**Background**

Butchers' counters and restaurant kitchens mince meat in short batches through the day, on a worktop that is also used for other work. They need an electric meat grinder that one person can run, take apart and wash between batches. It will be sold as a middle-priced professional machine: cost matters, but not ahead of hygiene and a sound drive. We plan to build 1,500 a year.

**Goals**

- Mince at least 140 kg of chilled, trimmed meat an hour through 4.5 mm holes.
- Keep turning against 30 N m at the feed screw, for batches of up to 25 minutes.
- Let the operator take every part that touches food off by hand, without tools, and wash it in a sink. The body is only wiped, never hosed.
- Keep meat juice out of the drive, and the drive's lubricant out of the meat.
- Hold 2.5 kg of cut meat beside the feed opening.

**Constraints**

- Cutting set of trade size 12: a plate 70 mm across and 8 mm thick, and a knife on a 12 mm square.
- The mince leaves toward the operator, above a dish 80 mm high.
- At most 430 mm wide, 360 mm deep and 450 mm high, with everything fitted except the cord.
- At most 23 kg.
- It must not tip when the operator pushes the meat down with 150 N.
- Feed opening to EN 12331: at most 52 mm across for at least 120 mm above the screw, also with loose parts taken off.
- Supply 230 V, 50 Hz, single phase, from a 16 A socket. It must not restart by itself after a power cut.

The designer's answer:

**From kilograms an hour to a motor**

I start with the screw. The 70 mm plate leaves room for a barrel bored to 53 mm. With a 26 mm root and a flight that fills about 287 mm² of the section, 2,206 − 531 − 287 leaves about 1,390 mm² for meat. The pitch under the throat is 32 mm, so one turn sweeps 44 cm³. I assume it is a third full, which gives about 15.6 g a turn, and 140 kg/h then needs 150 rpm.

A four-pole motor runs at about 1,400 rpm. A reduction of 8:1 gives 175 rpm and about 164 kg/h. At that speed 30 N m is 550 W, or 640 W at the motor with a gear efficiency of 0.86. I take a built-in 750 W capacitor motor rated for 30 minutes. It gives 5.1 N m, and 5.1 × 8 × 0.86 = 35 N m at the screw. I size everything for 35 N m. A stall could bring two and a half times that, about 88 N m; the auger's square, the keys and the wheel's teeth still have to be worked out for it before release.

**Turning the corner**

The simplest layout puts motor, gearbox and head in one line. The motor with its cowl is 190 mm long and the head stands 119 mm in front of its flange. Of the 360 mm depth, 51 mm remain for gearbox, housing walls and air gap. That is not enough, so the motor lies across the housing and the drive turns a right angle in a gearcase on the left wall.

A worm does the turn and the whole reduction in one step. A single-start worm would need a wheel of eight teeth, which is too few to cut well, and its flat lead would waste more power. I use three starts on 24 teeth, module 2.25, at 40 mm centres. The lead angle is 16.6°, which gives the 0.86 with a friction coefficient near 0.04. The wheel's pitch radius is 28.2 mm, so the worm's thrust is 35 / 0.0282 = 1,240 N. A double-row angular contact bearing, 3202, takes it, and two 6005 bearings carry the output shaft. The worm is case-hardened steel. The wheel is bronze and bought from a gear maker, because its throat needs a special hob.

The gears run in 50 ml of food-grade oil behind lip seals. Between the output seal and the head, a 6 mm drain lets juice or oil drip out before either reaches the other side. The head slopes down 3.5° to its outlet, so juice runs away from the drive.

**Closing the thrust inside the head**

Meat pressure pushes the auger back and the plate forward. At an assumed 0.5 MPa over the bore that is 0.5 × 2,206 = 1.1 kN. If a gearbox bearing took the auger's thrust, the same force would try to pull the head off the machine. So the auger runs against an acetal bush seated in the head, the ring nut holds the plate on the head's thread, and the loop closes there. The auger's 15.5 mm square floats in a 16 mm socket and passes on only torque.

Eight grooves in the barrel stop the meat from turning with the auger. They lie under the corners of the octagonal outside, which keeps the wall between 4.7 and 6 mm along most of the barrel and suits investment casting. The auger clears the bore by 0.7 mm, and its pitch tightens from 36 to 20 mm to build pressure.

**A head that lets go**

A long cylindrical spigot would need a straight pull through dried fat. A slow taper would jam. I use a 1:3 cone with a half angle of 9.5°, which frees itself as soon as it is pulled. It has 0.12 mm of play on diameter, so the flange seats first. Two 4 mm pins opposite each other on a 60 mm circle take the torque as a pure couple: 35 / 0.06 = 583 N each, or 46 MPa in shear. A single pin would push the cone sideways with twice that. A hand knob drives a dog point into the spigot and stops it pulling out.

**Height, hands and the tray**

The auger's axis is 145 mm above the worktop at the plate. The ring nut reaches 53 mm below it at most, which leaves 92 mm for the dish. The neck is bored to 50.5 mm, opening to 51.9 mm over its top 41 mm for the tray's spout. The bare neck therefore guards by itself, 121.7 mm above the flight, not counting its lead-in chamfer.

A loose extension tube would have made a lower neck, but it would fail the rule once taken off. The pusher's collar lands on the tray with its tip 5.2 mm above the flight. Standing in the throat, the pusher tops out at about 407 mm.

The tray is 302 × 206 mm. Centred on the neck it would make the machine 419 mm wide, only 11 mm inside the limit. I shift it 37 mm over the housing and get 382 mm. The price is that its weight lies just outside the neck's edge, so a 40 mm spout steadies it.

**Making 1,500 a year**

Head, auger, ring nut and knife are investment cast and machined only on their fits. The gearcase is a gravity die casting in A356, which asks for draft and for stock on its seats. The housing is 1.5 mm stainless sheet, laser cut, bent and welded. The tray is drawn from 1 mm sheet. Grille and knob are moulded, and the pusher is turned from solid bar so that it has no seam. Plate, shafts, bush and studs are turned, and plate, knife and shafts are hardened and ground. Motor, bearings, seals, worm wheel, switchgear, feet and screws are bought.

**Order of assembly**

The walls are welded into the shell. Handle, button, gland and breaker follow, and the motor goes in through a 136 mm opening in the right wall. The gearbox is built on the bench: output shaft with wheel and bearings, seal, cover, then the worm, screwed in from the motor side. It slides onto the motor's shaft, and the motor's four through-bolts hold it. The wired bottom plate closes the housing, with the feet under it. The vent cover goes on next, and the food path last, as the user will fit it.

**Verdicts**

- Output: about 164 kg/h by calculation, resting on the one-third filling; to be tested.
- Torque: met, 35 N m by calculation. A stall has no shear pin to limit it; the 6 A breaker and the winding's protector must stop it, to be tested.
- Batches: met from cold, as the motor's 30 minute rating covers 25. That rating assumes that the motor cools down before the next full batch. How long this takes must be measured, and the buyer asked whether the pause suits a day's work. I estimate the gearcase near 88 °C after 30 minutes at full load. It is hot to touch, the price of a smooth case without fins. A hand that reaches for the lock knob can burn on it, so a case that is safe to touch is missed. Before release it must get a moulded plastic guard with an air gap behind it, which the model doesn't have yet. It must leave the drain open and come off by hand once the case has cooled, so that juice can be washed out of the gap. Its shape and its hold have still to be worked out: the gearcase's flange toward the motor gets hot too and reaches forward beside the head, less than 3 mm from it at the closest, so a plain hood can't cover it, and the lock knob must still turn and come out. The guard holds heat in, so the oil, the seals and the guard's own outside have to be measured at full load.
- Washing without tools: met once the gearcase has cooled. Knob, ring nut and tray come off by hand, and everything behind them slides out. Straight after a full batch the hot case stands in the way, and that stays open until the guard is designed.
- Juice and oil kept apart: seals and drain provided; to be tested.
- Tray with 2.5 kg: designed for 30 N. Level with its rim it holds only about 2.2 litres, so 2.5 kg of cut meat must stand in a heap; to be tested. If the heap doesn't stay, the tray needs a higher wall. It leans about 0.3° in its seat, and up to 0.45° at the limits of the fit.
- Cutting set: met, 70 × 8 mm plate, 12 mm square.
- Dish: met, 92 mm for a dish of 80.
- Size: met, 382 wide, 320 deep over the cable gland, 407 high, within 430 × 360 × 450.
- Mass: met, 20 kg against 23.
- Tipping: the head hangs 38 mm outside the left feet. With these 100 mm from the middle, like the right ones, it would hang 48 mm outside, and I estimate that the right feet would lift at about 186 N. So the left feet stand 10 mm further out, still under the plinth, and the right feet lift at (186 × 48 + 196 × 10) / 38 = 287 N. 150 N should hold; to be tested. The front left foot carries the most: about 9 kg at rest, and about 27 kg while meat is pushed. A soft foot rated for 9 kg would sink under that and lean the machine towards tipping, so the feet are firm ones, rated for 35 kg. All four are alike, so that none can be fitted in the wrong place.
- Feed opening: met, 51.95 mm at the upper limit of its fit (52 allowed) over 121.7 mm (120 needed) with the tray off.
- Supply and restart: met. The motor draws about 5 A, and a contactor drops out with the power and stays out.
- Cost: not costed. Made and bought parts must be priced for 1,500 a year before release, and the buyer asked for a target.

design.py (build123d, millimetres) builds the pieces and their assembly, and ends with product, the parts list, where each made piece names the folder of its shop programs. Its other words: bodies: what moves as one, the first standing still; joins: how the copies of a body hold; joints: a tree, each at 0 in the pose drawn; after: joints that move first; holds_by: the pair that keeps a setting, or hand, or load; loose: taken away before the rest moves; stops: copies that meet at the end of a range; couples: gears, screws, belts and cables; cables: drawn only; order: each copy with the way it comes from, and how far; show: about six seconds of the product at work; comes_out: pulls right out; carries: the load of its use; yearly: how many are made in a year; spec: the ratings, loads, sizes and flows of such a product; turn: leaves its place by turning; tolerances: datums, sizes and fits that matter, by piece. Part 1 of 2:

FILE: design.py
"""Countertop meat grinder, size 12: folded housing, motor, worm gearbox, cast head, tray and pusher."""
from math import acos, asin, cos, degrees, hypot, pi, radians, sin, tan

from build123d import *


# Housing
SHEET, BEND_R, WELD_GAP = 1.5, 1.5, 0.2
BODY_W, PLINTH_W, BASE_D = 200, 240, 206
FOOT_H, PLINTH_Z, SHOULDER_Z, TOP_Z = 10, 35.5, 238, 262
LEAN = 6  # of the front and the back
RETURN = 20  # flanges under the shell
BASE_Z = FOOT_H + SHEET
SHOULDER_Y = BASE_D / 2 - (SHOULDER_Z - BASE_Z) * tan(radians(LEAN))
TOP_Y = SHOULDER_Y - (TOP_Z - SHOULDER_Z)
SHELL_HALF = [(BASE_D / 2, BASE_Z), (SHOULDER_Y, SHOULDER_Z), (TOP_Y, TOP_Z)]
WALL_LINE = [(BODY_W / 2, TOP_Z), (BODY_W / 2, PLINTH_Z), (PLINTH_W / 2, PLINTH_Z), (PLINTH_W / 2, BASE_Z)]
FEET = [(x, y) for x in (-110, 100) for y in (-90, 90)]  # the left ones stand further out, toward the head
COVER_SCREWS = [(side * y, z) for y, z in ((58, 243), (62, 125)) for side in (-1, 1)]
COVER_Z, COVER_CORNER = 100, 40
HANDLE_X, HANDLE_SPAN, HANDLE_H, HANDLE_D, HANDLE_R, HANDLE_TAP = 90, 96, 32, 10, 12, 14
TOP_SCREW_X, BUTTON_Z = 13, 79
BUTTON_HOLE, BUTTON_NOTCH, BUTTON_NOTCH_TO = 22.3, 3.2, 13  # IEC 60947-5-1
BREAKER_AT, GLAND_AT, EARTH_AT, BOND_AT = (72, 65), (40, 65), (0, 65), (-30, 65)  # x and z on the back
CONTACTOR_AT, CAPACITOR_AT, PLATE_BOND_AT = (55, 10), (-55, 50), (-10, 45)
CONTACTOR_HOLES = [(-17, -34), (17, 34)]
HATCH_Z, HATCH_D = 179, 136  # the motor goes in here
CLINCH_M4, CLINCH_M6 = 5.4, 8.7  # holes of the clinch nuts

# Grille
GRILLE_Z, GRILLE_D, GRILLE_HOLE, GRILLE_PROUD = 186, 98, 92, 2
GRILLE_PITCH, GRILLE_BARS, GRILLE_EYE, GRILLE_DEEP = 8.5, 10, 20, 6
SKIRT_R, SKIRT_WALL, SKIRT_L = GRILLE_HOLE / 2 - 0.15, 1.4, 9
TAB_W, TAB_SLOT, TAB_TIP, TAB_ROOT, BARB = 4.4, 1, SHEET + 0.2, SKIRT_L - 1.5, 0.8

# Motor: a built-in one, screwed to the wall; its through-bolts hold the gearcase
MOTOR_Z, MOTOR_D, MOTOR_L = 195, 128, 168
MOTOR_PCD, MOTOR_SPIGOT, MOTOR_SHAFT, MOTOR_SHAFT_L = 115, 70, 14, 20
MOTOR_X = SHEET - BODY_W / 2
BOSS_Y, BOSS_Z = TOP_Z - SHEET - MOTOR_Z, MOTOR_X - TOP_SCREW_X  # the boss that steadies it under the top
TIE_ANGLES, MOTOR_SCREWS = (45, 135, 225, 315), (-45, 45)
COWL_T, COWL_DEEP, COWL_LAP, FAN_R, FAN_W, FAN_GAP = 0.8, 22, 30, 48, 14, 2.5

# Worm gear, 8 to 1 at 40 centres
MODULE, STARTS, TEETH, HELIX, CENTRES, BACKLASH, TIP_PLAY = 2.25, 3, 24, 16.6, 40, 0.2, 0.45
LEAD = STARTS * pi * MODULE / cos(radians(HELIX))
WORM_R, WORM_ROOT, WORM_L, GROOVE_W, GROOVE_ANGLE = 14.1, 9.1, 30, 1.6, 41.5
NECK_R, NECK_X, JOURNAL_R = 9, 25, 7.5
WORM_BEARING_R, WORM_BEARING_W, CLIP_GROOVE_R, CLIP_GROOVE_W = 17.5, 15.9, 18.5, 1.6  # 3202 and DIN 472
CLIP_X = -NECK_X - WORM_BEARING_W
JOURNAL_END, END_TAP, END_WASHER_T = CLIP_X + 0.4, 19, 4  # an M8 screw and a thick washer clamp the bearing against the neck
TIGHT, PIN_TIGHT = 0.005, 0.01  # on the radius of a bearing's journal (k5) and of a dowel's hole
SLEEVE_R, SLEEVE_END, SLEEVE_FLOOR, CHIP_R, CHIP_W = 12.5, 48.5, 28, 9.6, 5.5
WORM_KEY, WORM_KEY_TO = 5.07, 9.3  # D10, to slide onto the motor's key
WHEEL_R, WHEEL_W, WHEEL_BORE, WHEEL_KEY, WHEEL_KEY_TO = 31.25, 16, 28, 8, 17.3
WHEEL_PITCH_R = TEETH * MODULE / cos(radians(HELIX)) / 2

# Gearcase: y along the auger from the wheel's middle, x toward the motor
HEAD_X, DROOP, GEAR_Y = -148, 3.5, 158  # the head slopes down to its outlet, so that juice runs away from the drive
CASE_R, WORM_CASE_R, WORM_CASE_END, DRAFT, CASE_BLEND = 38, 27, -53, 2, 3
FLANGE_X, FLANGE_T, POCKET_D, POCKET_DEEP = -BODY_W / 2 - HEAD_X, 9, 11.5, 4  # pockets for the heads of the motor's screws
CASE_FRONT, SOCKET_FLOOR = -49, -30
SOCKET_R, SOCKET_L, TAPER = 24, 17, 1 / 3  # the head's cone, which lets go as soon as it is pulled
GAUGE_L, CONE_MINUTES, CONE_RUN_OUT = 6, 4, 0.05  # both cones are gauged so far from their flange faces; limits of their angle and run-out
DRAIN_D, DRAIN_Y = 6, SOCKET_FLOOR - 3.5  # juice or oil drips out here, between head and seal
CASE_BACK, CHAMBER_R, WORM_BORE_R, BACK_W, BACK_CORNER = 31, 32.5, 15, 77, 24
SEAT_FRONT, SEAT_BACK = -9.5, 15  # inner faces of the 6005 bearings
BEARING_R, BEARING_W, SEAL_R, SEAL_W, SHAFT_R = 23.5, 12, 20, 7, 12.5  # 6005, seal 25 x 40 x 7 and cap 40 x 7
LEAD_IN = 0.6  # at 30 degrees, on the seats of seals and bearings
RECESS_X = FLANGE_X - 3  # floor of the motor's register
SEAL_FLOOR, CAP_FLOOR = RECESS_X - SEAL_W - 0.5, WORM_CASE_END + SEAL_W
PLUG_X, PLUG_Z, PLUG_SPOT = 3, CENTRES + WORM_CASE_R - 1.5, 16
COVER_PCD, COVER_T, COVER_W, COVER_ROUND = 75, 6, 73, 22.5
END_PLAY = 0.25  # at the front bearing; the worm pushes the wheel against the rear one
ORING_Y, ORING_W, ORING_R = 24.5, 2.65, CHAMBER_R - 1.5
DRIVE_SQUARE, DRIVE_CORNER, DRIVE_DEEP, KEY_L = 16, 2, 20.5, 20
SHAFT_NOSE, SHAFT_LEAD_IN = SOCKET_FLOOR - 2, 1.75  # the lead-in ends in front of the seal, so that both lips run on the journal

# Head: y from the plate's front face
PLATE_R, PLATE_T, HOLE_D, HOLE_PITCH = 35, 8, 4.5, 5.75  # size 12
HUB_R, HUB_L, HUB_BORE, HUB_BLEND, HUB_GROOVE_Y, HUB_GROOVE_R, HUB_GROOVE_FLOOR = 9, 9, 10, 2.5, -4.5, 1.5, 8.3
NOTCH_W, NOTCH_FLOOR = HOLE_D, 30.3
LUG_W, LUG_Y, LUG_ROOM_R, LUG_ROOM_ANGLE = NOTCH_W - 0.4, 3, PLATE_R + 0.6, 15  # the cast lug in the plate's notch, and the room beside it
OCTAGON, OCTAGON_BLEND, NECK_Y, NECK_TOP = 64, 3, 75, 148.5
THROAT_R, NECK_SEAT_R, NECK_SEAT_L = 25.25, 25.95, 41  # the throat and the tray's seat in it: under 52 across for over 120 above the auger, with or without the tray (EN 12331)
LEDGE_Y, LEDGE_H = 29.7, 2.5  # on top of the neck; a flat on the tray's spigot lies against it and keeps the tray from turning
NOSE_Y, THREAD_R, THREAD_END, THREAD_PITCH = 2, 40, 21, 4  # Tr 80 x 4
THREAD_DEEP, THREAD_TIP, THREAD_ANGLE, THREAD_PLAY = 2.25, 1.55, 30, 0.25  # loose on flanks and crests
SHELF_Y, MOUTH_CHAMFER, KNIFE_ROOM_R, BORE_R, BORE_END, FLUTES = 10, 1.2, 32, 26.5, 104.5, 8
HEAD_BACK, HEAD_FLANGE_R = GEAR_Y + CASE_FRONT, 36
SPIGOT_R, SPIGOT_END = SOCKET_R - 0.06, HEAD_BACK + SOCKET_L
LOCK_Y, LOCK_FLOOR, LOCK_D = 118, 18.5, 7.5
DOWEL_D, DOWEL_L, DOWEL_DEEP, DOWEL_ANGLES = 4, 14, 8, (135, 315)  # two opposite pins take the head's torque as a couple
DOWEL_R = HEAD_FLANGE_R - 1.5 * DOWEL_D
DOWELS = [(DOWEL_R * sin(radians(a)), DOWEL_R * cos(radians(a))) for a in DOWEL_ANGLES]  # x and z
BUSH_T, BUSH_R, BUSH_FLANGE_R, SHANK_R = 3, 12, 25, 10
BUSH_Y = BORE_END - BUSH_T
FAT_GROOVES, FAT_GROOVE_R, FAT_GROOVE_DEEP, FAT_GROOVE_FROM = 3, 1.5, 0.7, 14  # they lead fat onto the thrust face
AUGER_R, AUGER_ROOT, AUGER_FRONT, AUGER_COLLAR = 25.8, 13, 19, 98
PITCH_OUT, PITCH_IN, FLIGHT_LAND, FLIGHT_START, FLIGHT_NOSE = 20, 36, 40, 80, 2  # pitch at outlet and throat, degrees of crest and of its start, its blunt end
FLIGHT_HEEL = FLIGHT_LAND / 2 + degrees(acos(AUGER_ROOT / AUGER_R))
AUGER_END = GEAR_Y + SHAFT_NOSE + DRIVE_DEEP - 2.5
KNIFE_R, KNIFE_SQUARE, KNIFE_HUB_R = 31, 12, 11.5  # size 12
KNIFE_W, KNIFE_H, KNIFE_WEDGE, KNIFE_LAND, KNIFE_RELIEF = 9, 8, 55, 3, 1
KNIFE_ROOT, KNIFE_TAPER, KNIFE_BLEND, KNIFE_RUN_OUT = 11, 13, 3, 2  # where the arms meet, the slant of their backs, the radius between them, the ramp of each land
STUD_R, STUD_COLLAR_R, STUD_SEAT = 8, 9.5, AUGER_FRONT + 3
STUD_D, STUD_PITCH, STUD_THREAD_L = 14, 1.5, 19  # M14 x 1.5, tightened by the cut
NUT_TIP_R, NUT_WAIST_R, NUT_MOUTH_R, NUT_FRONT, NUT_BACK, NUT_TURN = 52, 43, 31.5, -3.5, 18, 35
NUT_RELIEF = 6
KNOB_R, KNOB_T, KNOB_FLUTES, KNOB_HUB_R, KNOB_L, KNOB_X = 27, 12.5, 6, 9, 33, -79
KNOB_WALL, KNOB_STUD_R, KNOB_PITCH = 3, 5, 1.5  # M10

# Tray and pusher
TRAY_T, TRAY_L, TRAY_W, TRAY_H, TRAY_X = 1, 302, 206, 45, 37
TRAY_RIM, TRAY_BAND, TRAY_SLOPE, TRAY_CORNER, TRAY_FILLET = 7, 10, 19, 24, 4
COLLAR_R, COLLAR_T = 31, 3.5  # the funnel of the feed hole lies on the neck, flush with the tray's floor
TRAY_SPIGOT_R, TRAY_SPIGOT_FLAT, TRAY_PLAY = 32.5, LEDGE_Y - 0.2, 0.1
SPOUT_R, SPOUT_BORE_R, SPOUT_L = NECK_SEAT_R - TRAY_PLAY, 25, NECK_SEAT_L - 1  # the spigot's tube steadies the tray, and its juice drips off deep inside the throat
PUSHER_R, PUSHER_L, STOP_R, STOP_T, GRIP_R, GRIP_L = 24.5, 122, 37, 6, 18.5, 98
PUSHER_AT, PUSHER_YAW, PUSHER_PITCH = (34, 45), 21, 14.28  # its tip, as it lies in the tray

UP = (Align.CENTER, Align.CENTER, Align.MIN)


def polar(r, angle):
    return r * cos(radians(angle)), r * sin(radians(angle))


def across(y):
    """The plane across the auger at y; its own x is up, its own y toward the motor."""
    return Plane.ZX.offset(y)


def turned(profile, axis="Y"):
    """The solid of a closed profile of (radius, station); a third number is the radius of the arc that leads there."""
    plane = {"X": Plane.YX, "Y": Plane.XY, "Z": Plane.XZ}[axis]
    with BuildPart() as solid:
        with BuildSketch(plane):
            with BuildLine():
                for a, b in zip(profile, profile[1:] + profile[:1]):
                    RadiusArc(a[:2], b[:2], b[2]) if len(b) == 3 else Line(a[:2], b)
            make_face()
        revolve(axis=getattr(Axis, axis))
    return solid.part


def rod(profile, axis="Y"):
    """The same, filled to its axis."""
    return turned([(0, profile[0][1]), *profile, (0, profile[-1][1])], axis)


def ring(inner, outer, start, end, axis="Z"):
    return turned([(inner, start), (outer, start), (outer, end), (inner, end)], axis)


def mouth(r, face, way, width=LEAD_IN):
    """The lead-in of a bore that runs from the station face in that way."""
    return [(r + width, face), (r, face + way * width / tan(radians(30)))]


# ---------------------------------------------------------------- housing

def on_wall(x, z, side):
    """A place on the outside of the front (-1) or back (1), its z pointing out."""
    y = BASE_D / 2 - (z - BASE_Z) * tan(radians(LEAN))
    return Plane((x, side * y, z), (-side, 0, 0), (0, side * cos(radians(LEAN)), sin(radians(LEAN)))).location


def housing_outline(inset):
    with BuildSketch() as outline:
        Polygon(*SHELL_HALF, *[(-y, z) for y, z in SHELL_HALF[::-1]], align=None)
        fillet(outline.vertices(), BEND_R + SHEET)
        if inset:
            offset(amount=-inset)
    return outline.sketch


def make_shell():
    with BuildPart() as shell:
        with BuildSketch(Plane.YZ):
            add(housing_outline(0))
            add(housing_outline(SHEET), mode=Mode.SUBTRACT)
            Rectangle(BASE_D - 2 * RETURN, 2 * PLINTH_Z, mode=Mode.SUBTRACT)
        extrude(amount=PLINTH_W / 2, both=True)
        with Locations((-PLINTH_W / 2, 0, PLINTH_Z), (PLINTH_W / 2, 0, PLINTH_Z)):
            Box(PLINTH_W - BODY_W, BASE_D, TOP_Z, align=UP, mode=Mode.SUBTRACT)
        holes = [(on_wall(0, BUTTON_Z, -1), BUTTON_HOLE), (Pos(TOP_SCREW_X, 0, TOP_Z), 7)]
        holes += [(on_wall(*place, 1), d) for place, d in ((BREAKER_AT, 11.3), (GLAND_AT, 16.2), (EARTH_AT, 4), (BOND_AT, 4))]
        holes += [(Pos(HANDLE_X, side * HANDLE_SPAN / 2, TOP_Z), 5.5) for side in (-1, 1)]
        holes += [(Pos(*foot, BASE_Z), CLINCH_M4) for foot in FEET]
        for place, d in holes:
            with Locations(place):
                Cylinder(d / 2, 4 * SHEET, mode=Mode.SUBTRACT)
        with Locations(on_wall(0, BUTTON_Z, -1) * Pos(0, BUTTON_NOTCH_TO / 2)):
            Box(BUTTON_NOTCH, BUTTON_NOTCH_TO, 4 * SHEET, mode=Mode.SUBTRACT)
    return shell.part


def side_wall(holes):
    """A wall with its step of the plinth; holes are (y, z, diameter)."""
    with BuildPart() as wall:
        with BuildSketch(Plane.XZ) as section:
            top, knee, edge, hem = WALL_LINE
            inside = [(hem[0] - SHEET, hem[1]), (edge[0] - SHEET, edge[1] - SHEET), (knee[0] - SHEET, knee[1] - SHEET), (top[0] - SHEET, top[1])]
            Polygon(*(WALL_LINE + inside)[::-1], align=None)
            for corner, r in ((knee, BEND_R), (inside[1], BEND_R), (edge, BEND_R + SHEET), (inside[2], BEND_R + SHEET)):
                fillet(section.vertices().sort_by_distance(corner)[0], r)
        extrude(amount=BASE_D / 2, both=True)
        with BuildSketch(Plane.YZ):
            add(housing_outline(SHEET + WELD_GAP))
            Rectangle(BASE_D - 2 * (RETURN + WELD_GAP), 2 * PLINTH_Z)
            for y, z, d in holes:
                with Locations((y, z)):
                    Circle(d / 2, mode=Mode.SUBTRACT)
        extrude(amount=PLINTH_W, mode=Mode.INTERSECT)
    return wall.part


TIE_BOLTS = [(y, MOTOR_Z + z) for y, z in (polar(MOTOR_PCD / 2, a) for a in TIE_ANGLES)]


def make_motor_wall():
    return side_wall([(0, MOTOR_Z, MOTOR_SPIGOT + 0.4), *[(y, z, 7) for y, z in TIE_BOLTS], *[(y, MOTOR_Z, 7) for y in MOTOR_SCREWS]])


def make_vent_wall():
    return side_wall([(0, HATCH_Z, HATCH_D), *[(y, z, 14) for y, z in TIE_BOLTS[:2]], *[(y, z, CLINCH_M6) for y, z in COVER_SCREWS]])


def make_vent_cover():
    with BuildPart() as cover:
        with BuildSketch() as flat:
            add(housing_outline(1))
            foot = BASE_D / 2 - (COVER_Z + COVER_CORNER - BASE_Z) * tan(radians(LEAN)) - COVER_CORNER
            Polygon((-foot, COVER_Z), (foot, COVER_Z), (foot + TOP_Z, COVER_Z + TOP_Z), (-foot - TOP_Z, COVER_Z + TOP_Z), align=None, mode=Mode.INTERSECT)
            fillet(flat.vertices().sort_by(Axis.Y)[:4], 2)
            with Locations((0, GRILLE_Z)):
                Circle(GRILLE_HOLE / 2, mode=Mode.SUBTRACT)
            with Locations(*COVER_SCREWS):
                Circle(3.5, mode=Mode.SUBTRACT)
        extrude(amount=SHEET)
    return cover.part


def make_bottom_plate():
    with BuildPart() as plate:
        with BuildSketch():
            RectangleRounded(PLINTH_W - 1, BASE_D - 3, 3)
            with Locations((-35, -25)), GridLocations(10, 50, 11, 2):
                SlotOverall(42, 5, rotation=90, mode=Mode.SUBTRACT)  # air outlet
            with Locations(*FEET):
                Circle(2.75, mode=Mode.SUBTRACT)
            with Locations(CONTACTOR_AT), Locations(*CONTACTOR_HOLES):
                Circle(CLINCH_M4 / 2, mode=Mode.SUBTRACT)
            with Locations(CAPACITOR_AT):
                Circle(4.25, mode=Mode.SUBTRACT)
            with Locations(PLATE_BOND_AT):
                Circle(2, mode=Mode.SUBTRACT)
        extrude(amount=SHEET)
    return plate.part


def make_handle():
    feet = [(0, side * HANDLE_SPAN / 2) for side in (-1, 1)]
    with BuildPart() as handle:
        with BuildLine():
            FilletPolyline((*feet[0], 0), (*feet[0], HANDLE_H), (*feet[1], HANDLE_H), (*feet[1], 0), radius=HANDLE_R)
        with BuildSketch(), Locations(feet[0]):
            Circle(HANDLE_D / 2)
        sweep()
        with Locations(*feet):
            Cylinder(2.5, HANDLE_TAP, align=UP, mode=Mode.SUBTRACT)  # M5
    return handle.part


def make_grille():
    inner, back = SKIRT_R - SKIRT_WALL, GRILLE_PROUD - GRILLE_DEEP
    with BuildPart() as grille:
        for plane in (Plane.XZ, Plane.YZ):
            with BuildSketch(plane), Locations((0, GRILLE_PROUD)), GridLocations(GRILLE_PITCH, 0, GRILLE_BARS, 1):
                Polygon((-0.7, -GRILLE_DEEP), (0.7, -GRILLE_DEEP), (0.85, 0), (-0.85, 0), align=None)
            extrude(amount=GRILLE_D / 2, both=True)
        eye = GRILLE_EYE / 2
        add(ring(eye - 1, inner + 0.5, back, GRILLE_PROUD), mode=Mode.INTERSECT)
        add(rod([(eye - 0.15, back), (eye, GRILLE_PROUD), (eye - 1.8, GRILLE_PROUD), (eye - 2, back + 1.5)], "Z"))
        add(turned([(inner - 0.2, GRILLE_PROUD), (GRILLE_D / 2 - 1, GRILLE_PROUD), (GRILLE_D / 2, GRILLE_PROUD - 1, 1), (GRILLE_D / 2, 0),
                    (SKIRT_R, 0), (SKIRT_R - 0.2, -SKIRT_L), (inner, -SKIRT_L)], "Z"))
        with BuildSketch(Plane.YZ):  # two barbed tabs that spring out behind the cover
            Polygon((SKIRT_R - 0.5, -TAB_ROOT), (SKIRT_R + BARB, -TAB_TIP - 0.5), (SKIRT_R + BARB, -TAB_TIP), (SKIRT_R - 0.5, -TAB_TIP), align=None)
            mirror(about=Plane.YZ)
        extrude(amount=TAB_W / 2, both=True)
        with BuildSketch(Plane.XZ.offset(inner - 1)):
            Rectangle(TAB_W + 2 * TAB_SLOT, TAB_ROOT, align=(Align.CENTER, Align.MAX))
            with Locations((0, -TAB_TIP)):
                Rectangle(TAB_W, TAB_ROOT, align=(Align.CENTER, Align.MAX), mode=Mode.SUBTRACT)
        slot = extrude(amount=SKIRT_WALL + 2, mode=Mode.SUBTRACT)
        mirror(slot, about=Plane.XZ, mode=Mode.SUBTRACT)
    return grille.part


# ---------------------------------------------------------------- gearbox

def tapered(r, y):
    return r - abs(y) * tan(radians(DRAFT))


def gearcase_outside(stock=0):
    """Parted at y = 0, with draft both ways; stock lies on the faces that are machined."""
    front, back, motor = CASE_FRONT - stock, CASE_BACK + stock, MOTOR_D / 2
    inner, outer, thick = FLANGE_X - FLANGE_T, FLANGE_X + stock, motor * tan(radians(DRAFT))
    with BuildPart() as flange:
        with BuildSketch(Plane.YZ), Locations((0, CENTRES)):
            Circle(motor)
        extrude(amount=2 * FLANGE_X)
        with BuildSketch():
            Polygon((inner, -motor - 1), (outer, -motor - 1), (outer + thick * bool(stock), 0), (outer, motor + 1), (inner, motor + 1), (inner - thick, 0), align=None)
        extrude(amount=TOP_Z, both=True, mode=Mode.INTERSECT)
    with BuildPart() as case:
        add(rod([(tapered(CASE_R, front), front), (2 * CASE_R - tapered(CASE_R, front), -front)]))
        with Locations((0, 0, CENTRES)):
            add(rod([(WORM_CASE_R - 3 - stock, WORM_CASE_END - stock), (WORM_CASE_R, WORM_CASE_END + 3), (WORM_CASE_R, outer - 2)], "X"))
        fillet(case.edges().filter_by(GeomType.BSPLINE), CASE_BLEND)
        split(bisect_by=Plane.XZ)
        mirror(about=Plane.XZ)
        split(bisect_by=Plane.XZ.offset(-back))
        add(flange.part)
        for y, width, corner in ((-16, 70, 30), (0, BACK_W, BACK_CORNER), (back, 2 * tapered(BACK_W / 2, back), tapered(BACK_CORNER, back))):
            with BuildSketch(across(y)):
                RectangleRounded(width, width, corner)  # room for the cover's screws
        loft(ruled=True)
        with BuildSketch(Plane.YZ.offset(CASE_R - 10)):  # web between barrel and flange
            web = [(y, tapered(z, y)) for y, z in ((CASE_FRONT, 16), (0, 16), (0, 26), (CASE_BACK, 26))]
            Polygon(*[(y, -z) for y, z in web], *web[::-1], align=None)
        extrude(amount=14)
    return case.part

SOCKET_GAUGE_D, SPIGOT_GAUGE_D = 2 * SOCKET_R - GAUGE_L * TAPER, 2 * SPIGOT_R - GAUGE_L * TAPER
SOCKET_END_R, FRONT_FLOOR = SOCKET_R - SOCKET_L * TAPER / 2, SEAT_FRONT - BEARING_W - END_PLAY

SOCKET = [(SOCKET_R + 0.8, CASE_FRONT), (SOCKET_R - TAPER / 2, CASE_FRONT + 1), (SOCKET_END_R, CASE_FRONT + SOCKET_L), (SOCKET_END_R, SOCKET_FLOOR),
          *mouth(SEAL_R, SOCKET_FLOOR, 1), (SEAL_R, SOCKET_FLOOR + SEAL_W), (SEAL_R - 1.5, SOCKET_FLOOR + SEAL_W), (SEAL_R - 1.5, FRONT_FLOOR)]
CASE_BORE = [*SOCKET, (BEARING_R, FRONT_FLOOR), *mouth(BEARING_R, SEAT_FRONT, -1)[::-1], (CHAMBER_R, SEAT_FRONT), *mouth(CHAMBER_R, CASE_BACK, -1, 1)[::-1]]
WORM_BORE = [*mouth(SEAL_R, WORM_CASE_END, 1), (SEAL_R, CAP_FLOOR), *mouth(WORM_BEARING_R, CAP_FLOOR, 1),
             (WORM_BEARING_R, CLIP_X - CLIP_GROOVE_W), (CLIP_GROOVE_R, CLIP_X - CLIP_GROOVE_W), (CLIP_GROOVE_R, CLIP_X), (WORM_BEARING_R, CLIP_X),
             (WORM_BEARING_R, -NECK_X), (WORM_BORE_R, -NECK_X), (WORM_BORE_R, SEAL_FLOOR), (SEAL_R, SEAL_FLOOR), *mouth(SEAL_R, RECESS_X, -1)[::-1],
             (MOTOR_SPIGOT / 2, RECESS_X), *mouth(MOTOR_SPIGOT / 2, FLANGE_X, -1, LEAD_IN / 2)[::-1]]
TIE_HOLES = [(y, CENTRES + z) for y, z in (polar(MOTOR_PCD / 2, a - DROOP) for a in TIE_ANGLES)]
POCKETS = [(y, CENTRES + z) for y, z in (polar(r, -DROOP) for r in MOTOR_SCREWS)]
COVER_HOLES = [polar(COVER_PCD / 2, a) for a in TIE_ANGLES]
TIE_DEEP, COVER_DEEP = 15, 14
SLOT_W, SLOT_L, SLOT_DEEP = DOWEL_D + 0.2, DOWEL_D + 1.4, DOWEL_L - DOWEL_DEEP + 1  # for the head's pins, which take the torque and leave the centring to the cone


def make_gearcase():
    with BuildPart() as case:
        add(gearcase_outside())
        add(rod(CASE_BORE), mode=Mode.SUBTRACT)
        with Locations((0, 0, CENTRES)):
            add(rod(WORM_BORE, "X"), mode=Mode.SUBTRACT)
        with BuildSketch(Plane.YZ.offset(FLANGE_X)), Locations(*TIE_HOLES):
            Circle(3)  # M6
        extrude(amount=-TIE_DEEP, mode=Mode.SUBTRACT)
        with BuildSketch(Plane.YZ.offset(FLANGE_X)), Locations(*POCKETS):
            Circle(POCKET_D / 2)
        extrude(amount=-POCKET_DEEP, mode=Mode.SUBTRACT)
        with BuildSketch(across(CASE_BACK)), Locations(*COVER_HOLES):
            Circle(2)  # M4
        extrude(amount=-COVER_DEEP, mode=Mode.SUBTRACT)
        with BuildSketch(across(CASE_FRONT)), Locations(*[Rot(0, 0, a) * Pos(DOWEL_R, 0) for a in DOWEL_ANGLES]):
            SlotOverall(SLOT_L, SLOT_W)
        extrude(amount=SLOT_DEEP, mode=Mode.SUBTRACT)
        with BuildSketch(), Locations((0, DRAIN_Y)):
            Circle(DRAIN_D / 2)
        extrude(amount=-CASE_R, mode=Mode.SUBTRACT)
        with BuildSketch(Plane.YZ), Locations((LOCK_Y - GEAR_Y, 0)):
            Circle(KNOB_STUD_R)  # M10 for the lock knob
        extrude(amount=-CASE_R, mode=Mode.SUBTRACT)
        with Locations((PLUG_X, 0, CENTRES)):
            Cylinder(4, WORM_CASE_R, align=UP, mode=Mode.SUBTRACT)  # M8 for the oil plug; 50 ml of food-grade polyglycol gear oil go in here
        with Locations((PLUG_X, 0, PLUG_Z)):
            Cylinder(PLUG_SPOT / 2, 5, align=UP, mode=Mode.SUBTRACT)
    return case.part


COVER_FLOOR = SEAT_BACK + BEARING_W
COVER_REGISTER = [(CHAMBER_R - 0.6, SEAT_BACK + 1), (CHAMBER_R - 0.03, SEAT_BACK + 2.5), (CHAMBER_R - 0.03, CASE_BACK)]
COVER_INSIDE = [(BEARING_R + 0.5, SEAT_BACK + 1), (BEARING_R, SEAT_BACK + 1.5), (BEARING_R, COVER_FLOOR), (SEAL_R, COVER_FLOOR), (SEAL_R, COVER_FLOOR + 1.5)]


def make_gear_cover():
    with BuildPart() as cover:
        with BuildSketch(across(CASE_BACK)):
            RectangleRounded(COVER_W, COVER_W, COVER_ROUND)
        extrude(amount=COVER_T)
        chamfer(cover.faces().sort_by(Axis.Y)[-1].edges(), 0.4)
        add(rod(COVER_REGISTER))
        add(rod(COVER_INSIDE), mode=Mode.SUBTRACT)
        add(ring(ORING_R, CHAMBER_R, ORING_Y - ORING_W / 2, ORING_Y + ORING_W / 2, "Y"), mode=Mode.SUBTRACT)
        with BuildSketch(across(CASE_BACK)), Locations(*COVER_HOLES):
            Circle(2.25)
        extrude(amount=COVER_T, mode=Mode.SUBTRACT)
    return cover.part


WORM_CHAMFER, WORM_SOCKET_R = 2.5, MOTOR_SHAFT / 2 + 0.01
WORM_JOURNAL = [(JOURNAL_R - 0.5, JOURNAL_END), (JOURNAL_R + TIGHT, JOURNAL_END + 0.5), (JOURNAL_R + TIGHT, -NECK_X), (NECK_R, -NECK_X)]
WORM_SLEEVE = [(SLEEVE_R, NECK_X), (SLEEVE_R, SLEEVE_END - 3), (SLEEVE_R - 1, SLEEVE_END)]
WORM_SOCKET = [(WORM_SOCKET_R + 0.6, SLEEVE_END), (WORM_SOCKET_R, SLEEVE_END - 0.6), (WORM_SOCKET_R, SLEEVE_FLOOR + CHIP_W)]


def make_worm():  # after hardening its flanks are lapped and polished to Ra 0.4 in place of thread grinding
    def spread(r):  # half the angle that a groove takes up at radius r
        return 180 * (GROOVE_W + 2 * (r - WORM_ROOT) * tan(radians(GROOVE_ANGLE / 2))) / LEAD

    radii = [WORM_ROOT + (WORM_R - WORM_ROOT) * k / 6 for k in range(7)]
    with BuildSketch(Plane.YZ.offset(-WORM_L / 2)) as section:
        with BuildLine():
            for k in range(STARTS):
                groove = -90 - 180 * WORM_L / LEAD + 360 * k / STARTS
                CenterArc((0, 0), WORM_ROOT, groove - spread(WORM_ROOT), 2 * spread(WORM_ROOT))
                CenterArc((0, 0), WORM_R, groove + spread(WORM_R), 360 / STARTS - 2 * spread(WORM_R))
                for side in (-1, 1):
                    Spline(*[polar(r, groove + side * spread(r)) for r in radii])
        make_face()
    with BuildPart() as worm:
        add(Solid.extrude_linear_with_rotation(section.sketch.face(), (0, 0, 0), (WORM_L, 0, 0), 360 * WORM_L / LEAD))
        for side in (-1, 1):
            end = side * WORM_L / 2
            add(turned([(WORM_R - WORM_CHAMFER - 1, end + side), (WORM_R + 1, end + side), (WORM_R + 1, end - side * (WORM_CHAMFER + 1))], "X"), mode=Mode.SUBTRACT)
        add(rod([*WORM_JOURNAL, (NECK_R, NECK_X), *WORM_SLEEVE], "X"))
        add(rod([(4, JOURNAL_END), (4, JOURNAL_END + END_TAP)], "X"), mode=Mode.SUBTRACT)  # M8
        add(rod([*WORM_SOCKET, (CHIP_R, SLEEVE_FLOOR + CHIP_W), (CHIP_R, SLEEVE_FLOOR)], "X"), mode=Mode.SUBTRACT)
        with BuildSketch(Plane.YZ.offset(SLEEVE_END)):
            Rectangle(WORM_KEY_TO, WORM_KEY, align=(Align.MIN, Align.CENTER))  # DIN 6885
        extrude(amount=SLEEVE_FLOOR + CHIP_W - SLEEVE_END, mode=Mode.SUBTRACT)
    return worm.part


WHEEL_HUB = [(16, SEAT_FRONT + 0.1), (16, -WHEEL_W / 2), (20, -WHEEL_W / 2), (20, SEAT_BACK - 1.5), (16, SEAT_BACK - 1.5), (16, SEAT_BACK - 0.1)]


def tooth_gap(y):
    """What a thread of the worm, with backlash and tip play, sweeps out of the wheel's section at y as the two roll."""
    tip = WORM_R + TIP_PLAY
    root = CENTRES - (tip**2 - y**2) ** 0.5

    def flank(side, r):
        angles = []
        for k in range(61):
            out = tip - (tip - WORM_ROOT) * k / 60
            half = (LEAD / STARTS - GROOVE_W + BACKLASH) / 2 - (out - WORM_ROOT) * tan(radians(GROOVE_ANGLE / 2))
            x, z = side * half + LEAD * asin(y / out) / 2 / pi, CENTRES - (out**2 - y**2) ** 0.5
            if z <= r:
                roll = acos(z / r)
                angles.append(x / WHEEL_PITCH_R + side * abs(roll - r * sin(roll) / WHEEL_PITCH_R))
        return polar(r, degrees(max(angles) if side > 0 else min(angles)))

    with BuildLine() as gap:
        left, right = [Spline(*[flank(side, root + (WHEEL_R + 0.3 - root) * (k / 8) ** 1.5) for k in range(9)]) for side in (-1, 1)]
        Line(left @ 0, right @ 0)
        Line(left @ 1, right @ 1)
    return across(y) * gap.wire()


def make_worm_wheel():  # a gear maker's stock wheel; its throat wraps the worm, so that the teeth bear along lines
    gap = Solid.make_loft([tooth_gap((WHEEL_W + 0.4) * k / 6) for k in range(-3, 4)])
    with BuildPart() as wheel:
        add(rod([(WHEEL_R, -WHEEL_W / 2), (WHEEL_R, WHEEL_W / 2)]))
        with Locations(across(0)):
            Torus(CENTRES, WORM_ROOT + TIP_PLAY, mode=Mode.SUBTRACT)
        add([Rot(0, 360 * (k + 0.5) / TEETH, 0) * gap for k in range(TEETH)], mode=Mode.SUBTRACT)
        add(rod(WHEEL_HUB))
        with BuildSketch(across(0)):
            Circle(WHEEL_BORE / 2)
            Rectangle(WHEEL_KEY_TO, WHEEL_KEY, align=(Align.MIN, Align.CENTER))  # DIN 6885
        extrude(amount=CASE_BACK, both=True, mode=Mode.SUBTRACT)
    return wheel.part


SHAFT_END, KEY_Y, KEY_FLOOR = SEAT_BACK + BEARING_W, (SEAT_FRONT + SEAT_BACK) / 2, WHEEL_BORE / 2 - 4
SHAFT_SEAT_R, PILOT_D, PILOT_END = WHEEL_BORE / 2 - 0.015, DRIVE_SQUARE + 0.5, SHAFT_NOSE + DRIVE_DEEP + 3
SHAFT_FRONT = [(SHAFT_R - 1, SHAFT_NOSE), (SHAFT_R + TIGHT, SHAFT_NOSE + SHAFT_LEAD_IN), (SHAFT_R + TIGHT, SEAT_FRONT), (SHAFT_SEAT_R, SEAT_FRONT)]
SHAFT_REAR = [(SHAFT_SEAT_R, SEAT_BACK - 0.5), (SHAFT_SEAT_R - 0.3, SEAT_BACK), (SHAFT_R + TIGHT, SEAT_BACK), (SHAFT_R + TIGHT, SHAFT_END - 1), (SHAFT_R - 1, SHAFT_END)]


def make_output_shaft():
    with BuildPart() as shaft:
        add(rod(SHAFT_FRONT + SHAFT_REAR))
        with BuildSketch(across(SHAFT_NOSE)):
            RectangleRounded(DRIVE_SQUARE, DRIVE_SQUARE, DRIVE_CORNER)
        extrude(amount=DRIVE_DEEP, mode=Mode.SUBTRACT)
        add(rod([(PILOT_D / 2, SHAFT_NOSE), (PILOT_D / 2, PILOT_END)]), mode=Mode.SUBTRACT)
        with BuildSketch(Plane.XY.offset(KEY_FLOOR)), Locations((0, KEY_Y)):
            SlotOverall(KEY_L, WHEEL_KEY, rotation=90)  # DIN 6885
        extrude(amount=WHEEL_KEY, mode=Mode.SUBTRACT)
    return shaft.part


# ---------------------------------------------------------------- head

CREST_R, NUT_CORE_R = THREAD_R - THREAD_PLAY, THREAD_R - THREAD_DEEP
HEAD_NOSE = [(CREST_R - THREAD_DEEP - 0.2, NOSE_Y), (CREST_R, NOSE_Y + THREAD_DEEP)]
HEAD_SPIGOT = [(SPIGOT_R, HEAD_BACK), (SPIGOT_R - (SOCKET_L - 1) * TAPER / 2, SPIGOT_END - 1), (SPIGOT_R - SOCKET_L * TAPER / 2 - 0.8, SPIGOT_END)]


def thread_grooves(root, way, start, turns):
    """The turns of a right-hand trapezoidal groove that opens outward (way 1) or inward (-1)."""
    deep = THREAD_DEEP + 0.2
    half = THREAD_TIP / 2 + deep * tan(radians(THREAD_ANGLE / 2))
    with BuildPart() as groove:
        with BuildLine():
            Helix(THREAD_PITCH, THREAD_PITCH, root)
        with BuildSketch(Plane.XZ):
            Polygon((root, THREAD_TIP / 2 * way), (root, -THREAD_TIP / 2 * way), (root + way * deep, -half * way), (root + way * deep, half * way), align=None)
        sweep(is_frenet=True)
    return [across(start + k * THREAD_PITCH) * groove.part for k in range(turns)]


def head_outside(stock=0):
    flat, nose, back, end = OCTAGON / 2, NOSE_Y - stock, HEAD_BACK + stock, SPIGOT_END + stock
    with BuildSketch() as octagon:
        RegularPolygon(flat, 8, major_radius=False, rotation=22.5)
        fillet(octagon.vertices(), OCTAGON_BLEND)
    with BuildPart() as head:
        with BuildSketch(across(THREAD_END)):
            add(octagon.sketch)
        extrude(amount=BUSH_Y + 1.5 - THREAD_END)
        with BuildSketch(), Locations((0, NECK_Y)):
            add(octagon.sketch)
        extrude(amount=NECK_TOP + LEDGE_H)
        with Locations((0, NECK_Y + LEDGE_Y - stock, NECK_TOP + stock)):
            Box(2 * OCTAGON, OCTAGON, LEDGE_H, align=(Align.CENTER, Align.MAX, Align.MIN), mode=Mode.SUBTRACT)
        lead_in = [(CREST_R + stock, nose)] if stock else HEAD_NOSE
        add(rod([*lead_in, (CREST_R + stock, THREAD_END - 1.5 - 0.75 * stock), (flat - 1, THREAD_END + 6.5)]))
        spigot = [(SPIGOT_R + stock, back), (SOCKET_END_R + stock, end)] if stock else HEAD_SPIGOT
        add(rod([(flat - 1, HEAD_BACK - 21), (HEAD_FLANGE_R, HEAD_BACK - 8), (HEAD_FLANGE_R, back), *spigot]))
    return head.part


PLATE_SEAT_R = PLATE_R + 0.1
BUSH_MOUTH = [(BUSH_R + 1, SPIGOT_END), (BUSH_R, SPIGOT_END - 1)]  # room for the nose of the output shaft, and for juice on its way to the drain


def head_bore(stock=0):
    # counterbore of the plate with its lug, room of the knife, fluted barrel and seat of the bush
    seat, floor = PLATE_SEAT_R - stock, BORE_END - stock
    pad = [(BUSH_FLANGE_R - 0.1, BORE_END), (BUSH_FLANGE_R - 1, floor)] if stock else []
    with BuildPart() as bore:
        add(rod([(PLATE_SEAT_R + MOUTH_CHAMFER, NOSE_Y - 1), (PLATE_SEAT_R + MOUTH_CHAMFER, NOSE_Y), (seat, NOSE_Y + MOUTH_CHAMFER + stock), (seat, SHELF_Y), (KNIFE_ROOM_R, SHELF_Y),
                 (KNIFE_ROOM_R, AUGER_FRONT - 2), (BORE_R, AUGER_FRONT + 3), (BORE_R, BORE_END - 1), (BORE_R - 1, BORE_END, -1), *pad, (BUSH_R - stock, floor), (BUSH_R - stock, SPIGOT_END + 1)]))
        with BuildSketch(across(SHELF_Y + 2)), PolarLocations(BORE_R - 3.5, FLUTES, 22.5):
            Circle(6)
        extrude(amount=NECK_Y)
        with BuildSketch(across(NOSE_Y)):
            Circle(LUG_ROOM_R)
            Polygon((0, 0), *[polar(THREAD_R, 180 + side * LUG_ROOM_ANGLE) for side in (-1, 1)], align=None, mode=Mode.INTERSECT)
        extrude(amount=SHELF_Y - NOSE_Y)
        with BuildSketch(across(LUG_Y)):
            Rectangle(THREAD_R, LUG_W, align=(Align.MAX, Align.CENTER))
            Circle(KNIFE_ROOM_R, mode=Mode.SUBTRACT)
        extrude(amount=SHELF_Y - LUG_Y, mode=Mode.SUBTRACT)
    return bore.part


def head_throat():
    return Pos(0, NECK_Y) * rod([(THROAT_R, BORE_R / 3), (THROAT_R, NECK_TOP + 1)], "Z")


def make_head():
    with BuildPart() as head:
        add(head_outside())
        for groove in thread_grooves(CREST_R - THREAD_DEEP, 1, -THREAD_PITCH, 7):
            add(groove, mode=Mode.SUBTRACT)
        add(head_bore(), mode=Mode.SUBTRACT)
        add(rod(BUSH_MOUTH), mode=Mode.SUBTRACT)
        add(head_throat(), mode=Mode.SUBTRACT)
        with Locations((0, NECK_Y)):
            add(rod([*mouth(NECK_SEAT_R, NECK_TOP, -1), (NECK_SEAT_R, NECK_TOP - NECK_SEAT_L)], "Z"), mode=Mode.SUBTRACT)
        with BuildSketch(across(HEAD_BACK)), Locations(*[polar(DOWEL_R, a) for a in DOWEL_ANGLES]):
            Circle(DOWEL_D / 2 - PIN_TIGHT)
        extrude(amount=-DOWEL_DEEP, mode=Mode.SUBTRACT)
        with BuildSketch(Plane.YZ.offset(-LOCK_FLOOR)), Locations((LOCK_Y, 0)):
            Circle(LOCK_D / 2)
        extrude(amount=-SPIGOT_R, mode=Mode.SUBTRACT)
    return head.part


BUSH_END, BUSH_SLEEVE_R, BUSH_BORE_R = SPIGOT_END - 1, BUSH_R - 0.08, SHANK_R + 0.1
BUSH_OUTSIDE = [(BUSH_SLEEVE_R - 0.8, BUSH_END), (BUSH_SLEEVE_R, BUSH_END - 1.5), (BUSH_SLEEVE_R, BORE_END), (BUSH_FLANGE_R, BORE_END), (BUSH_FLANGE_R, BUSH_Y)]
BUSH_INSIDE = [(BUSH_BORE_R + 0.8, BUSH_Y), (BUSH_BORE_R, BUSH_Y + 0.8), (BUSH_BORE_R, BUSH_END)]


def make_thrust_bush():  # loose on the auger's shank: it comes out at each wash, and is changed by hand
    with BuildPart() as bush:
        add(rod(BUSH_OUTSIDE))
        add(rod(BUSH_INSIDE), mode=Mode.SUBTRACT)
        groove = turned([(0, FAT_GROOVE_FROM - FAT_GROOVE_R), (FAT_GROOVE_R, FAT_GROOVE_FROM, -FAT_GROOVE_R), (FAT_GROOVE_R, BORE_R), (0, BORE_R)], "X")
        with Locations(across(BUSH_Y + FAT_GROOVE_DEEP - FAT_GROOVE_R)), PolarLocations(0, FAT_GROOVES):
            add(groove, mode=Mode.SUBTRACT)
    return bush.part


def flight_turn(y):
    """Degrees that the left-handed flight has wound at y; its pitch grows evenly with the angle."""
    growth = (PITCH_IN**2 - PITCH_OUT**2) / (2 * (AUGER_COLLAR - AUGER_FRONT))
    return FLIGHT_START - 360 * ((PITCH_OUT**2 + 2 * growth * (y - AUGER_FRONT)) ** 0.5 - PITCH_OUT) / growth


def auger_flight(front):
    with BuildSketch() as section:
        with BuildLine():
            crest = CenterArc((0, 0), AUGER_R, -FLIGHT_LAND / 2, FLIGHT_LAND)
            root = CenterArc((0, 0), AUGER_ROOT, FLIGHT_HEEL, 360 - 2 * FLIGHT_HEEL)
            Line(crest @ 1, root @ 0)
            Line(root @ 1, crest @ 0)
        make_face()
    stations = [front + (AUGER_COLLAR - front) * k / 64 for k in range(65)]
    return Solid.make_loft([across(y) * Rot(0, 0, flight_turn(y)) * section.sketch.wire() for y in stations])


SQUARE_Y, SHANK_BLEND, STUD_END = SPIGOT_END - 0.5, 0.8, STUD_SEAT + STUD_THREAD_L
STUD_HOLE = [(STUD_COLLAR_R + 0.1, AUGER_FRONT), (STUD_COLLAR_R + 0.1, STUD_SEAT), (STUD_D / 2, STUD_SEAT), (STUD_D / 2, STUD_END + 8)]


def make_auger(stock=0):
    with BuildPart() as auger:
        add(auger_flight(AUGER_FRONT - stock))
        with Locations(across(AUGER_FRONT + FLIGHT_NOSE) * Rot(0, 0, flight_turn(AUGER_FRONT + FLIGHT_NOSE) + FLIGHT_HEEL) * Pos(AUGER_ROOT + 0.3, 0)):
            Box(AUGER_R, 2 * AUGER_R, 2 * FLIGHT_NOSE, align=(Align.MIN, Align.CENTER, Align.MAX), mode=Mode.SUBTRACT)
        shank = SHANK_R + stock
        add(rod([(AUGER_R + 0.1, AUGER_COLLAR), (AUGER_R + 0.1, BUSH_Y + stock), (shank + SHANK_BLEND, BUSH_Y + stock), (shank, BUSH_Y + stock + SHANK_BLEND, SHANK_BLEND), (shank, SQUARE_Y - 3 - stock), (SHANK_R - 3, SQUARE_Y, 12)]))
        with BuildSketch(across(AUGER_END)):
            RectangleRounded(DRIVE_SQUARE - 0.5, DRIVE_SQUARE - 0.5, DRIVE_CORNER + 1)
        extrude(amount=SQUARE_Y - 4 - AUGER_END)
        chamfer(auger.faces().sort_by(Axis.Y)[-1].edges(), 1)
        if not stock:
            add(rod(STUD_HOLE), mode=Mode.SUBTRACT)
    return auger.part

STUD_JOURNAL_R, STUD_SHOULDER, STUD_SQUARE, STUD_RELIEF_R = HUB_BORE / 2 - 0.04, PLATE_T + 1.5, KNIFE_SQUARE - 0.1, STUD_D / 2 - 1.1
STUD_FRONT = [(STUD_JOURNAL_R - 1.5, -HUB_L - 1), (STUD_JOURNAL_R, -HUB_L + 0.5, -1.5), (STUD_JOURNAL_R, STUD_SHOULDER), (STUD_R - 1, STUD_SHOULDER), (STUD_R, STUD_SHOULDER + 1), (STUD_R, AUGER_FRONT)]
STUD_THREAD = [(STUD_COLLAR_R, AUGER_FRONT), (STUD_COLLAR_R, STUD_SEAT), (STUD_RELIEF_R, STUD_SEAT), (STUD_RELIEF_R, STUD_SEAT + 3), (STUD_D / 2, STUD_SEAT + 3),
               (STUD_D / 2, STUD_END - 1), (STUD_D / 2 - 1, STUD_END)]


def make_knife_stud():
    with BuildPart() as stud:
        add(rod(STUD_FRONT))
        with BuildSketch(across(0)):
            Rectangle(STUD_SQUARE, STUD_SQUARE)
        extrude(amount=AUGER_FRONT, both=True, mode=Mode.INTERSECT)
        add(rod(STUD_THREAD))
    return stud.part


def knife_body():
    """Four arms, each a wedge whose edge leads along the plate at y = 0, on a narrow land; they widen toward the hub and blend into each other."""
    edge, heel, hub, lean = -KNIFE_W / 2, KNIFE_LAND - KNIFE_W / 2, AUGER_FRONT - PLATE_T, 1 / tan(radians(KNIFE_WEDGE))
    with BuildPart() as land:
        with BuildSketch():
            Polygon((-KNIFE_R / 2, 0), (heel, 0), (heel + KNIFE_RELIEF, KNIFE_RELIEF), (-KNIFE_R / 2, KNIFE_RELIEF), align=None)
        extrude(amount=KNIFE_R + 1)
        split(bisect_by=Plane((0, 0, KNIFE_HUB_R), z_dir=(0, KNIFE_RUN_OUT, KNIFE_RELIEF)))
        add(rod([(KNIFE_R, 0), (KNIFE_R, hub)]), mode=Mode.INTERSECT)
    with BuildPart() as gullet:
        with BuildSketch(across(0) * Pos(KNIFE_ROOT, edge)) as vee:
            Polygon((0, 0), polar(3 * KNIFE_R, -90 - KNIFE_TAPER), (3 * KNIFE_R, 0), align=None)
            fillet(vee.vertices().sort_by_distance((0, 0))[0], KNIFE_BLEND)
        extrude(amount=2 * hub, dir=(lean, 1, lean * tan(radians(KNIFE_TAPER))))
    with BuildPart() as body:
        add(rod([(KNIFE_R, KNIFE_RELIEF), (KNIFE_R, KNIFE_H / 2 + KNIFE_RELIEF), (KNIFE_HUB_R + 1, KNIFE_H), (KNIFE_HUB_R, KNIFE_H + 1, 1),
                 (KNIFE_HUB_R, hub - 1), (KNIFE_HUB_R - 1, hub)]), rotation=(0, 45, 0))
        for k in range(4):
            add(land.part, rotation=(0, 90 * k, 0))
            add(gullet.part, rotation=(0, 90 * k, 0), mode=Mode.SUBTRACT)
    return body.part


def make_knife():
    with BuildPart() as knife:
        add(knife_body())
        with BuildSketch(across(0)):
            RectangleRounded(KNIFE_SQUARE + 0.4, KNIFE_SQUARE + 0.4, 1)
        extrude(amount=AUGER_FRONT, mode=Mode.SUBTRACT)
    return knife.part


PLATE_HOLES = [(x, z) for x, z in ((i * HOLE_PITCH * cos(radians(30)), (j + i / 2) * HOLE_PITCH) for i in range(-5, 6) for j in range(-5, 6))
               if 2.5 < hypot(x, z) / HOLE_PITCH < 4.7]  # three hexagonal rings
PLATE_FACE = [(HUB_R - 0.5, -HUB_L), (HUB_R, 0.5 - HUB_L), (HUB_R, -HUB_BLEND), (HUB_R + HUB_BLEND, 0, HUB_BLEND), (PLATE_R - 0.5, 0), (PLATE_R, 0.5), (PLATE_R, PLATE_T - 0.4), (PLATE_R - 0.4, PLATE_T)]


def make_plate():
    with BuildPart() as plate:
        add(rod(PLATE_FACE))
        with Locations(across(HUB_GROOVE_Y)):
            Torus(HUB_GROOVE_FLOOR + HUB_GROOVE_R, HUB_GROOVE_R, mode=Mode.SUBTRACT)
        with BuildSketch(Plane.XZ):
            Circle(HUB_BORE / 2)
            with Locations(*PLATE_HOLES):
                Circle(HOLE_D / 2)
            with Locations((0, -PLATE_R)):
                SlotOverall(2 * (PLATE_R - NOTCH_FLOOR), NOTCH_W, rotation=90)
        extrude(amount=2 * HUB_L, both=True, mode=Mode.SUBTRACT)
    return plate.part


NUT_BORE = [(THREAD_R + 0.2, NUT_BACK), (NUT_CORE_R, NUT_BACK - 1.5), (NUT_CORE_R, NUT_RELIEF + 1.5), (THREAD_R + 0.2, NUT_RELIEF), (THREAD_R + 0.2, 0)]
NUT_ROLL = 90 - NUT_TURN


def ring_nut_outside(stock=0):
    with BuildPart() as nut:
        with BuildSketch(across(NUT_FRONT)) as star:
            with BuildLine():
                for k in range(6):
                    ThreePointArc(polar(NUT_TIP_R + 1, 60 * k), polar(NUT_WAIST_R, 60 * k + 30), polar(NUT_TIP_R + 1, 60 * k + 60))
            make_face()
            fillet(star.vertices(), 3)
        extrude(amount=NUT_BACK + stock - NUT_FRONT)
        add(turned([(NUT_MOUTH_R, -1.5), (NUT_MOUTH_R + 4, NUT_FRONT), (NUT_MOUTH_R + 6, NUT_FRONT), (NUT_TIP_R + 1, 4.5, -30), (NUT_TIP_R + 1, NUT_BACK + stock), (NUT_MOUTH_R, NUT_BACK + stock)]), mode=Mode.INTERSECT)
    return nut.part


def make_ring_nut():
    with BuildPart() as nut:
        add(ring_nut_outside())
        add(rod(NUT_BORE), mode=Mode.SUBTRACT)
        for groove in thread_grooves(THREAD_R, -1, THREAD_PITCH * (0.5 + NUT_ROLL / 360), 5):
            add(groove, mode=Mode.SUBTRACT)
    return nut.part


KNOB_STUD_L = -KNOB_X - LOCK_FLOOR  # from the knob's outer face to the stud's dog point
KNOB_STUD = [(KNOB_STUD_R - 0.5, KNOB_WALL), (KNOB_STUD_R, KNOB_WALL + 0.5), (KNOB_STUD_R, KNOB_STUD_L - 6.5), (3.5, KNOB_STUD_L - 5), (3.5, KNOB_STUD_L - 0.5), (3, KNOB_STUD_L)]


def make_knob_stud():
    return rod(KNOB_STUD, "Z")


def knob_outside():
    with BuildPart() as grip:
        for z, r in ((0, KNOB_R - 0.5), (KNOB_T, KNOB_R)):
            with BuildSketch(Plane.XY.offset(z)):
                with BuildLine():
                    for k in range(KNOB_FLUTES):
                        a = 360 * k / KNOB_FLUTES
                        lobe, flute = CenterArc((0, 0), r, a - 17, 34), CenterArc((0, 0), r - 1.5, a + 21, 18)
                        Line(lobe @ 1, flute @ 0)
                        Line(flute @ 1, polar(r, a + 43))
                make_face()
        loft(ruled=True)
        add(rod([(KNOB_R - 2.5, 0), (KNOB_R + 1, 2), (KNOB_R + 1, KNOB_T)], "Z"), mode=Mode.INTERSECT)
    return grip.part


def knob_hollow():
    inner = KNOB_R - 1 - KNOB_WALL
    return turned([(KNOB_HUB_R + 1.2, KNOB_WALL), (inner - 1.5, KNOB_WALL), (inner - 0.5, KNOB_WALL + 1, -1.1), (inner, KNOB_T), (KNOB_HUB_R, KNOB_T), (KNOB_HUB_R + 0.2, KNOB_WALL + 1)], "Z")


def make_lock_knob():
    with BuildPart() as knob:
        add(knob_outside())
        add(knob_hollow(), mode=Mode.SUBTRACT)
        add(rod([(KNOB_HUB_R, KNOB_T), (KNOB_HUB_R - 0.5, KNOB_L)], "Z"))
        add(make_knob_stud(), mode=Mode.SUBTRACT)
    return knob.part


# ---------------------------------------------------------------- tray and pusher

def tray_form(t):
    """All that lies above the tray's upper skin (t = 0) or its lower skin (t = TRAY_T); z = 0 is the underside."""
    knee, rim = TRAY_H - TRAY_BAND - t * tan(radians(TRAY_SLOPE / 2)), TRAY_H + TRAY_T - t
    inset = (knee - TRAY_T + t) * tan(radians(TRAY_SLOPE))
    with BuildPart() as form:
        for z, out in ((TRAY_T - t, t - inset), (knee, t), (rim, t + 0.4)):
            with BuildSketch(Plane.XY.offset(z)):
                RectangleRounded(TRAY_L + 2 * (out - TRAY_RIM - TRAY_T), TRAY_W + 2 * (out - TRAY_RIM - TRAY_T), TRAY_CORNER + out)
        loft(ruled=True)
        with Locations((0, 0, rim)):
            Box(TRAY_L + 120, TRAY_W + 120, 20, align=UP)
        fillet(form.faces().sort_by(Axis.Z)[0].edges(), TRAY_FILLET + t)
        fillet(form.faces().filter_by(Plane.XY).sort_by(Axis.Z)[1].inner_wires()[0].edges(), TRAY_FILLET + TRAY_T - t)
    return form.part


def make_tray():
    with BuildPart() as tray:
        add(tray_form(TRAY_T))
        add(tray_form(0), mode=Mode.SUBTRACT)
        with BuildSketch():
            RectangleRounded(TRAY_L, TRAY_W, TRAY_CORNER + TRAY_RIM + TRAY_T)
            with Locations((-TRAY_X, 0)):
                Circle(COLLAR_R + 0.1, mode=Mode.SUBTRACT)
        extrude(amount=TRAY_H + 5, mode=Mode.INTERSECT)
    return tray.part


SPOUT_END = -COLLAR_T - SPOUT_L
SPOUT = [(SPOUT_R - 0.3, SPOUT_END), (SPOUT_R, SPOUT_END + 1), (SPOUT_R, -COLLAR_T), (TRAY_SPIGOT_R, -COLLAR_T)]
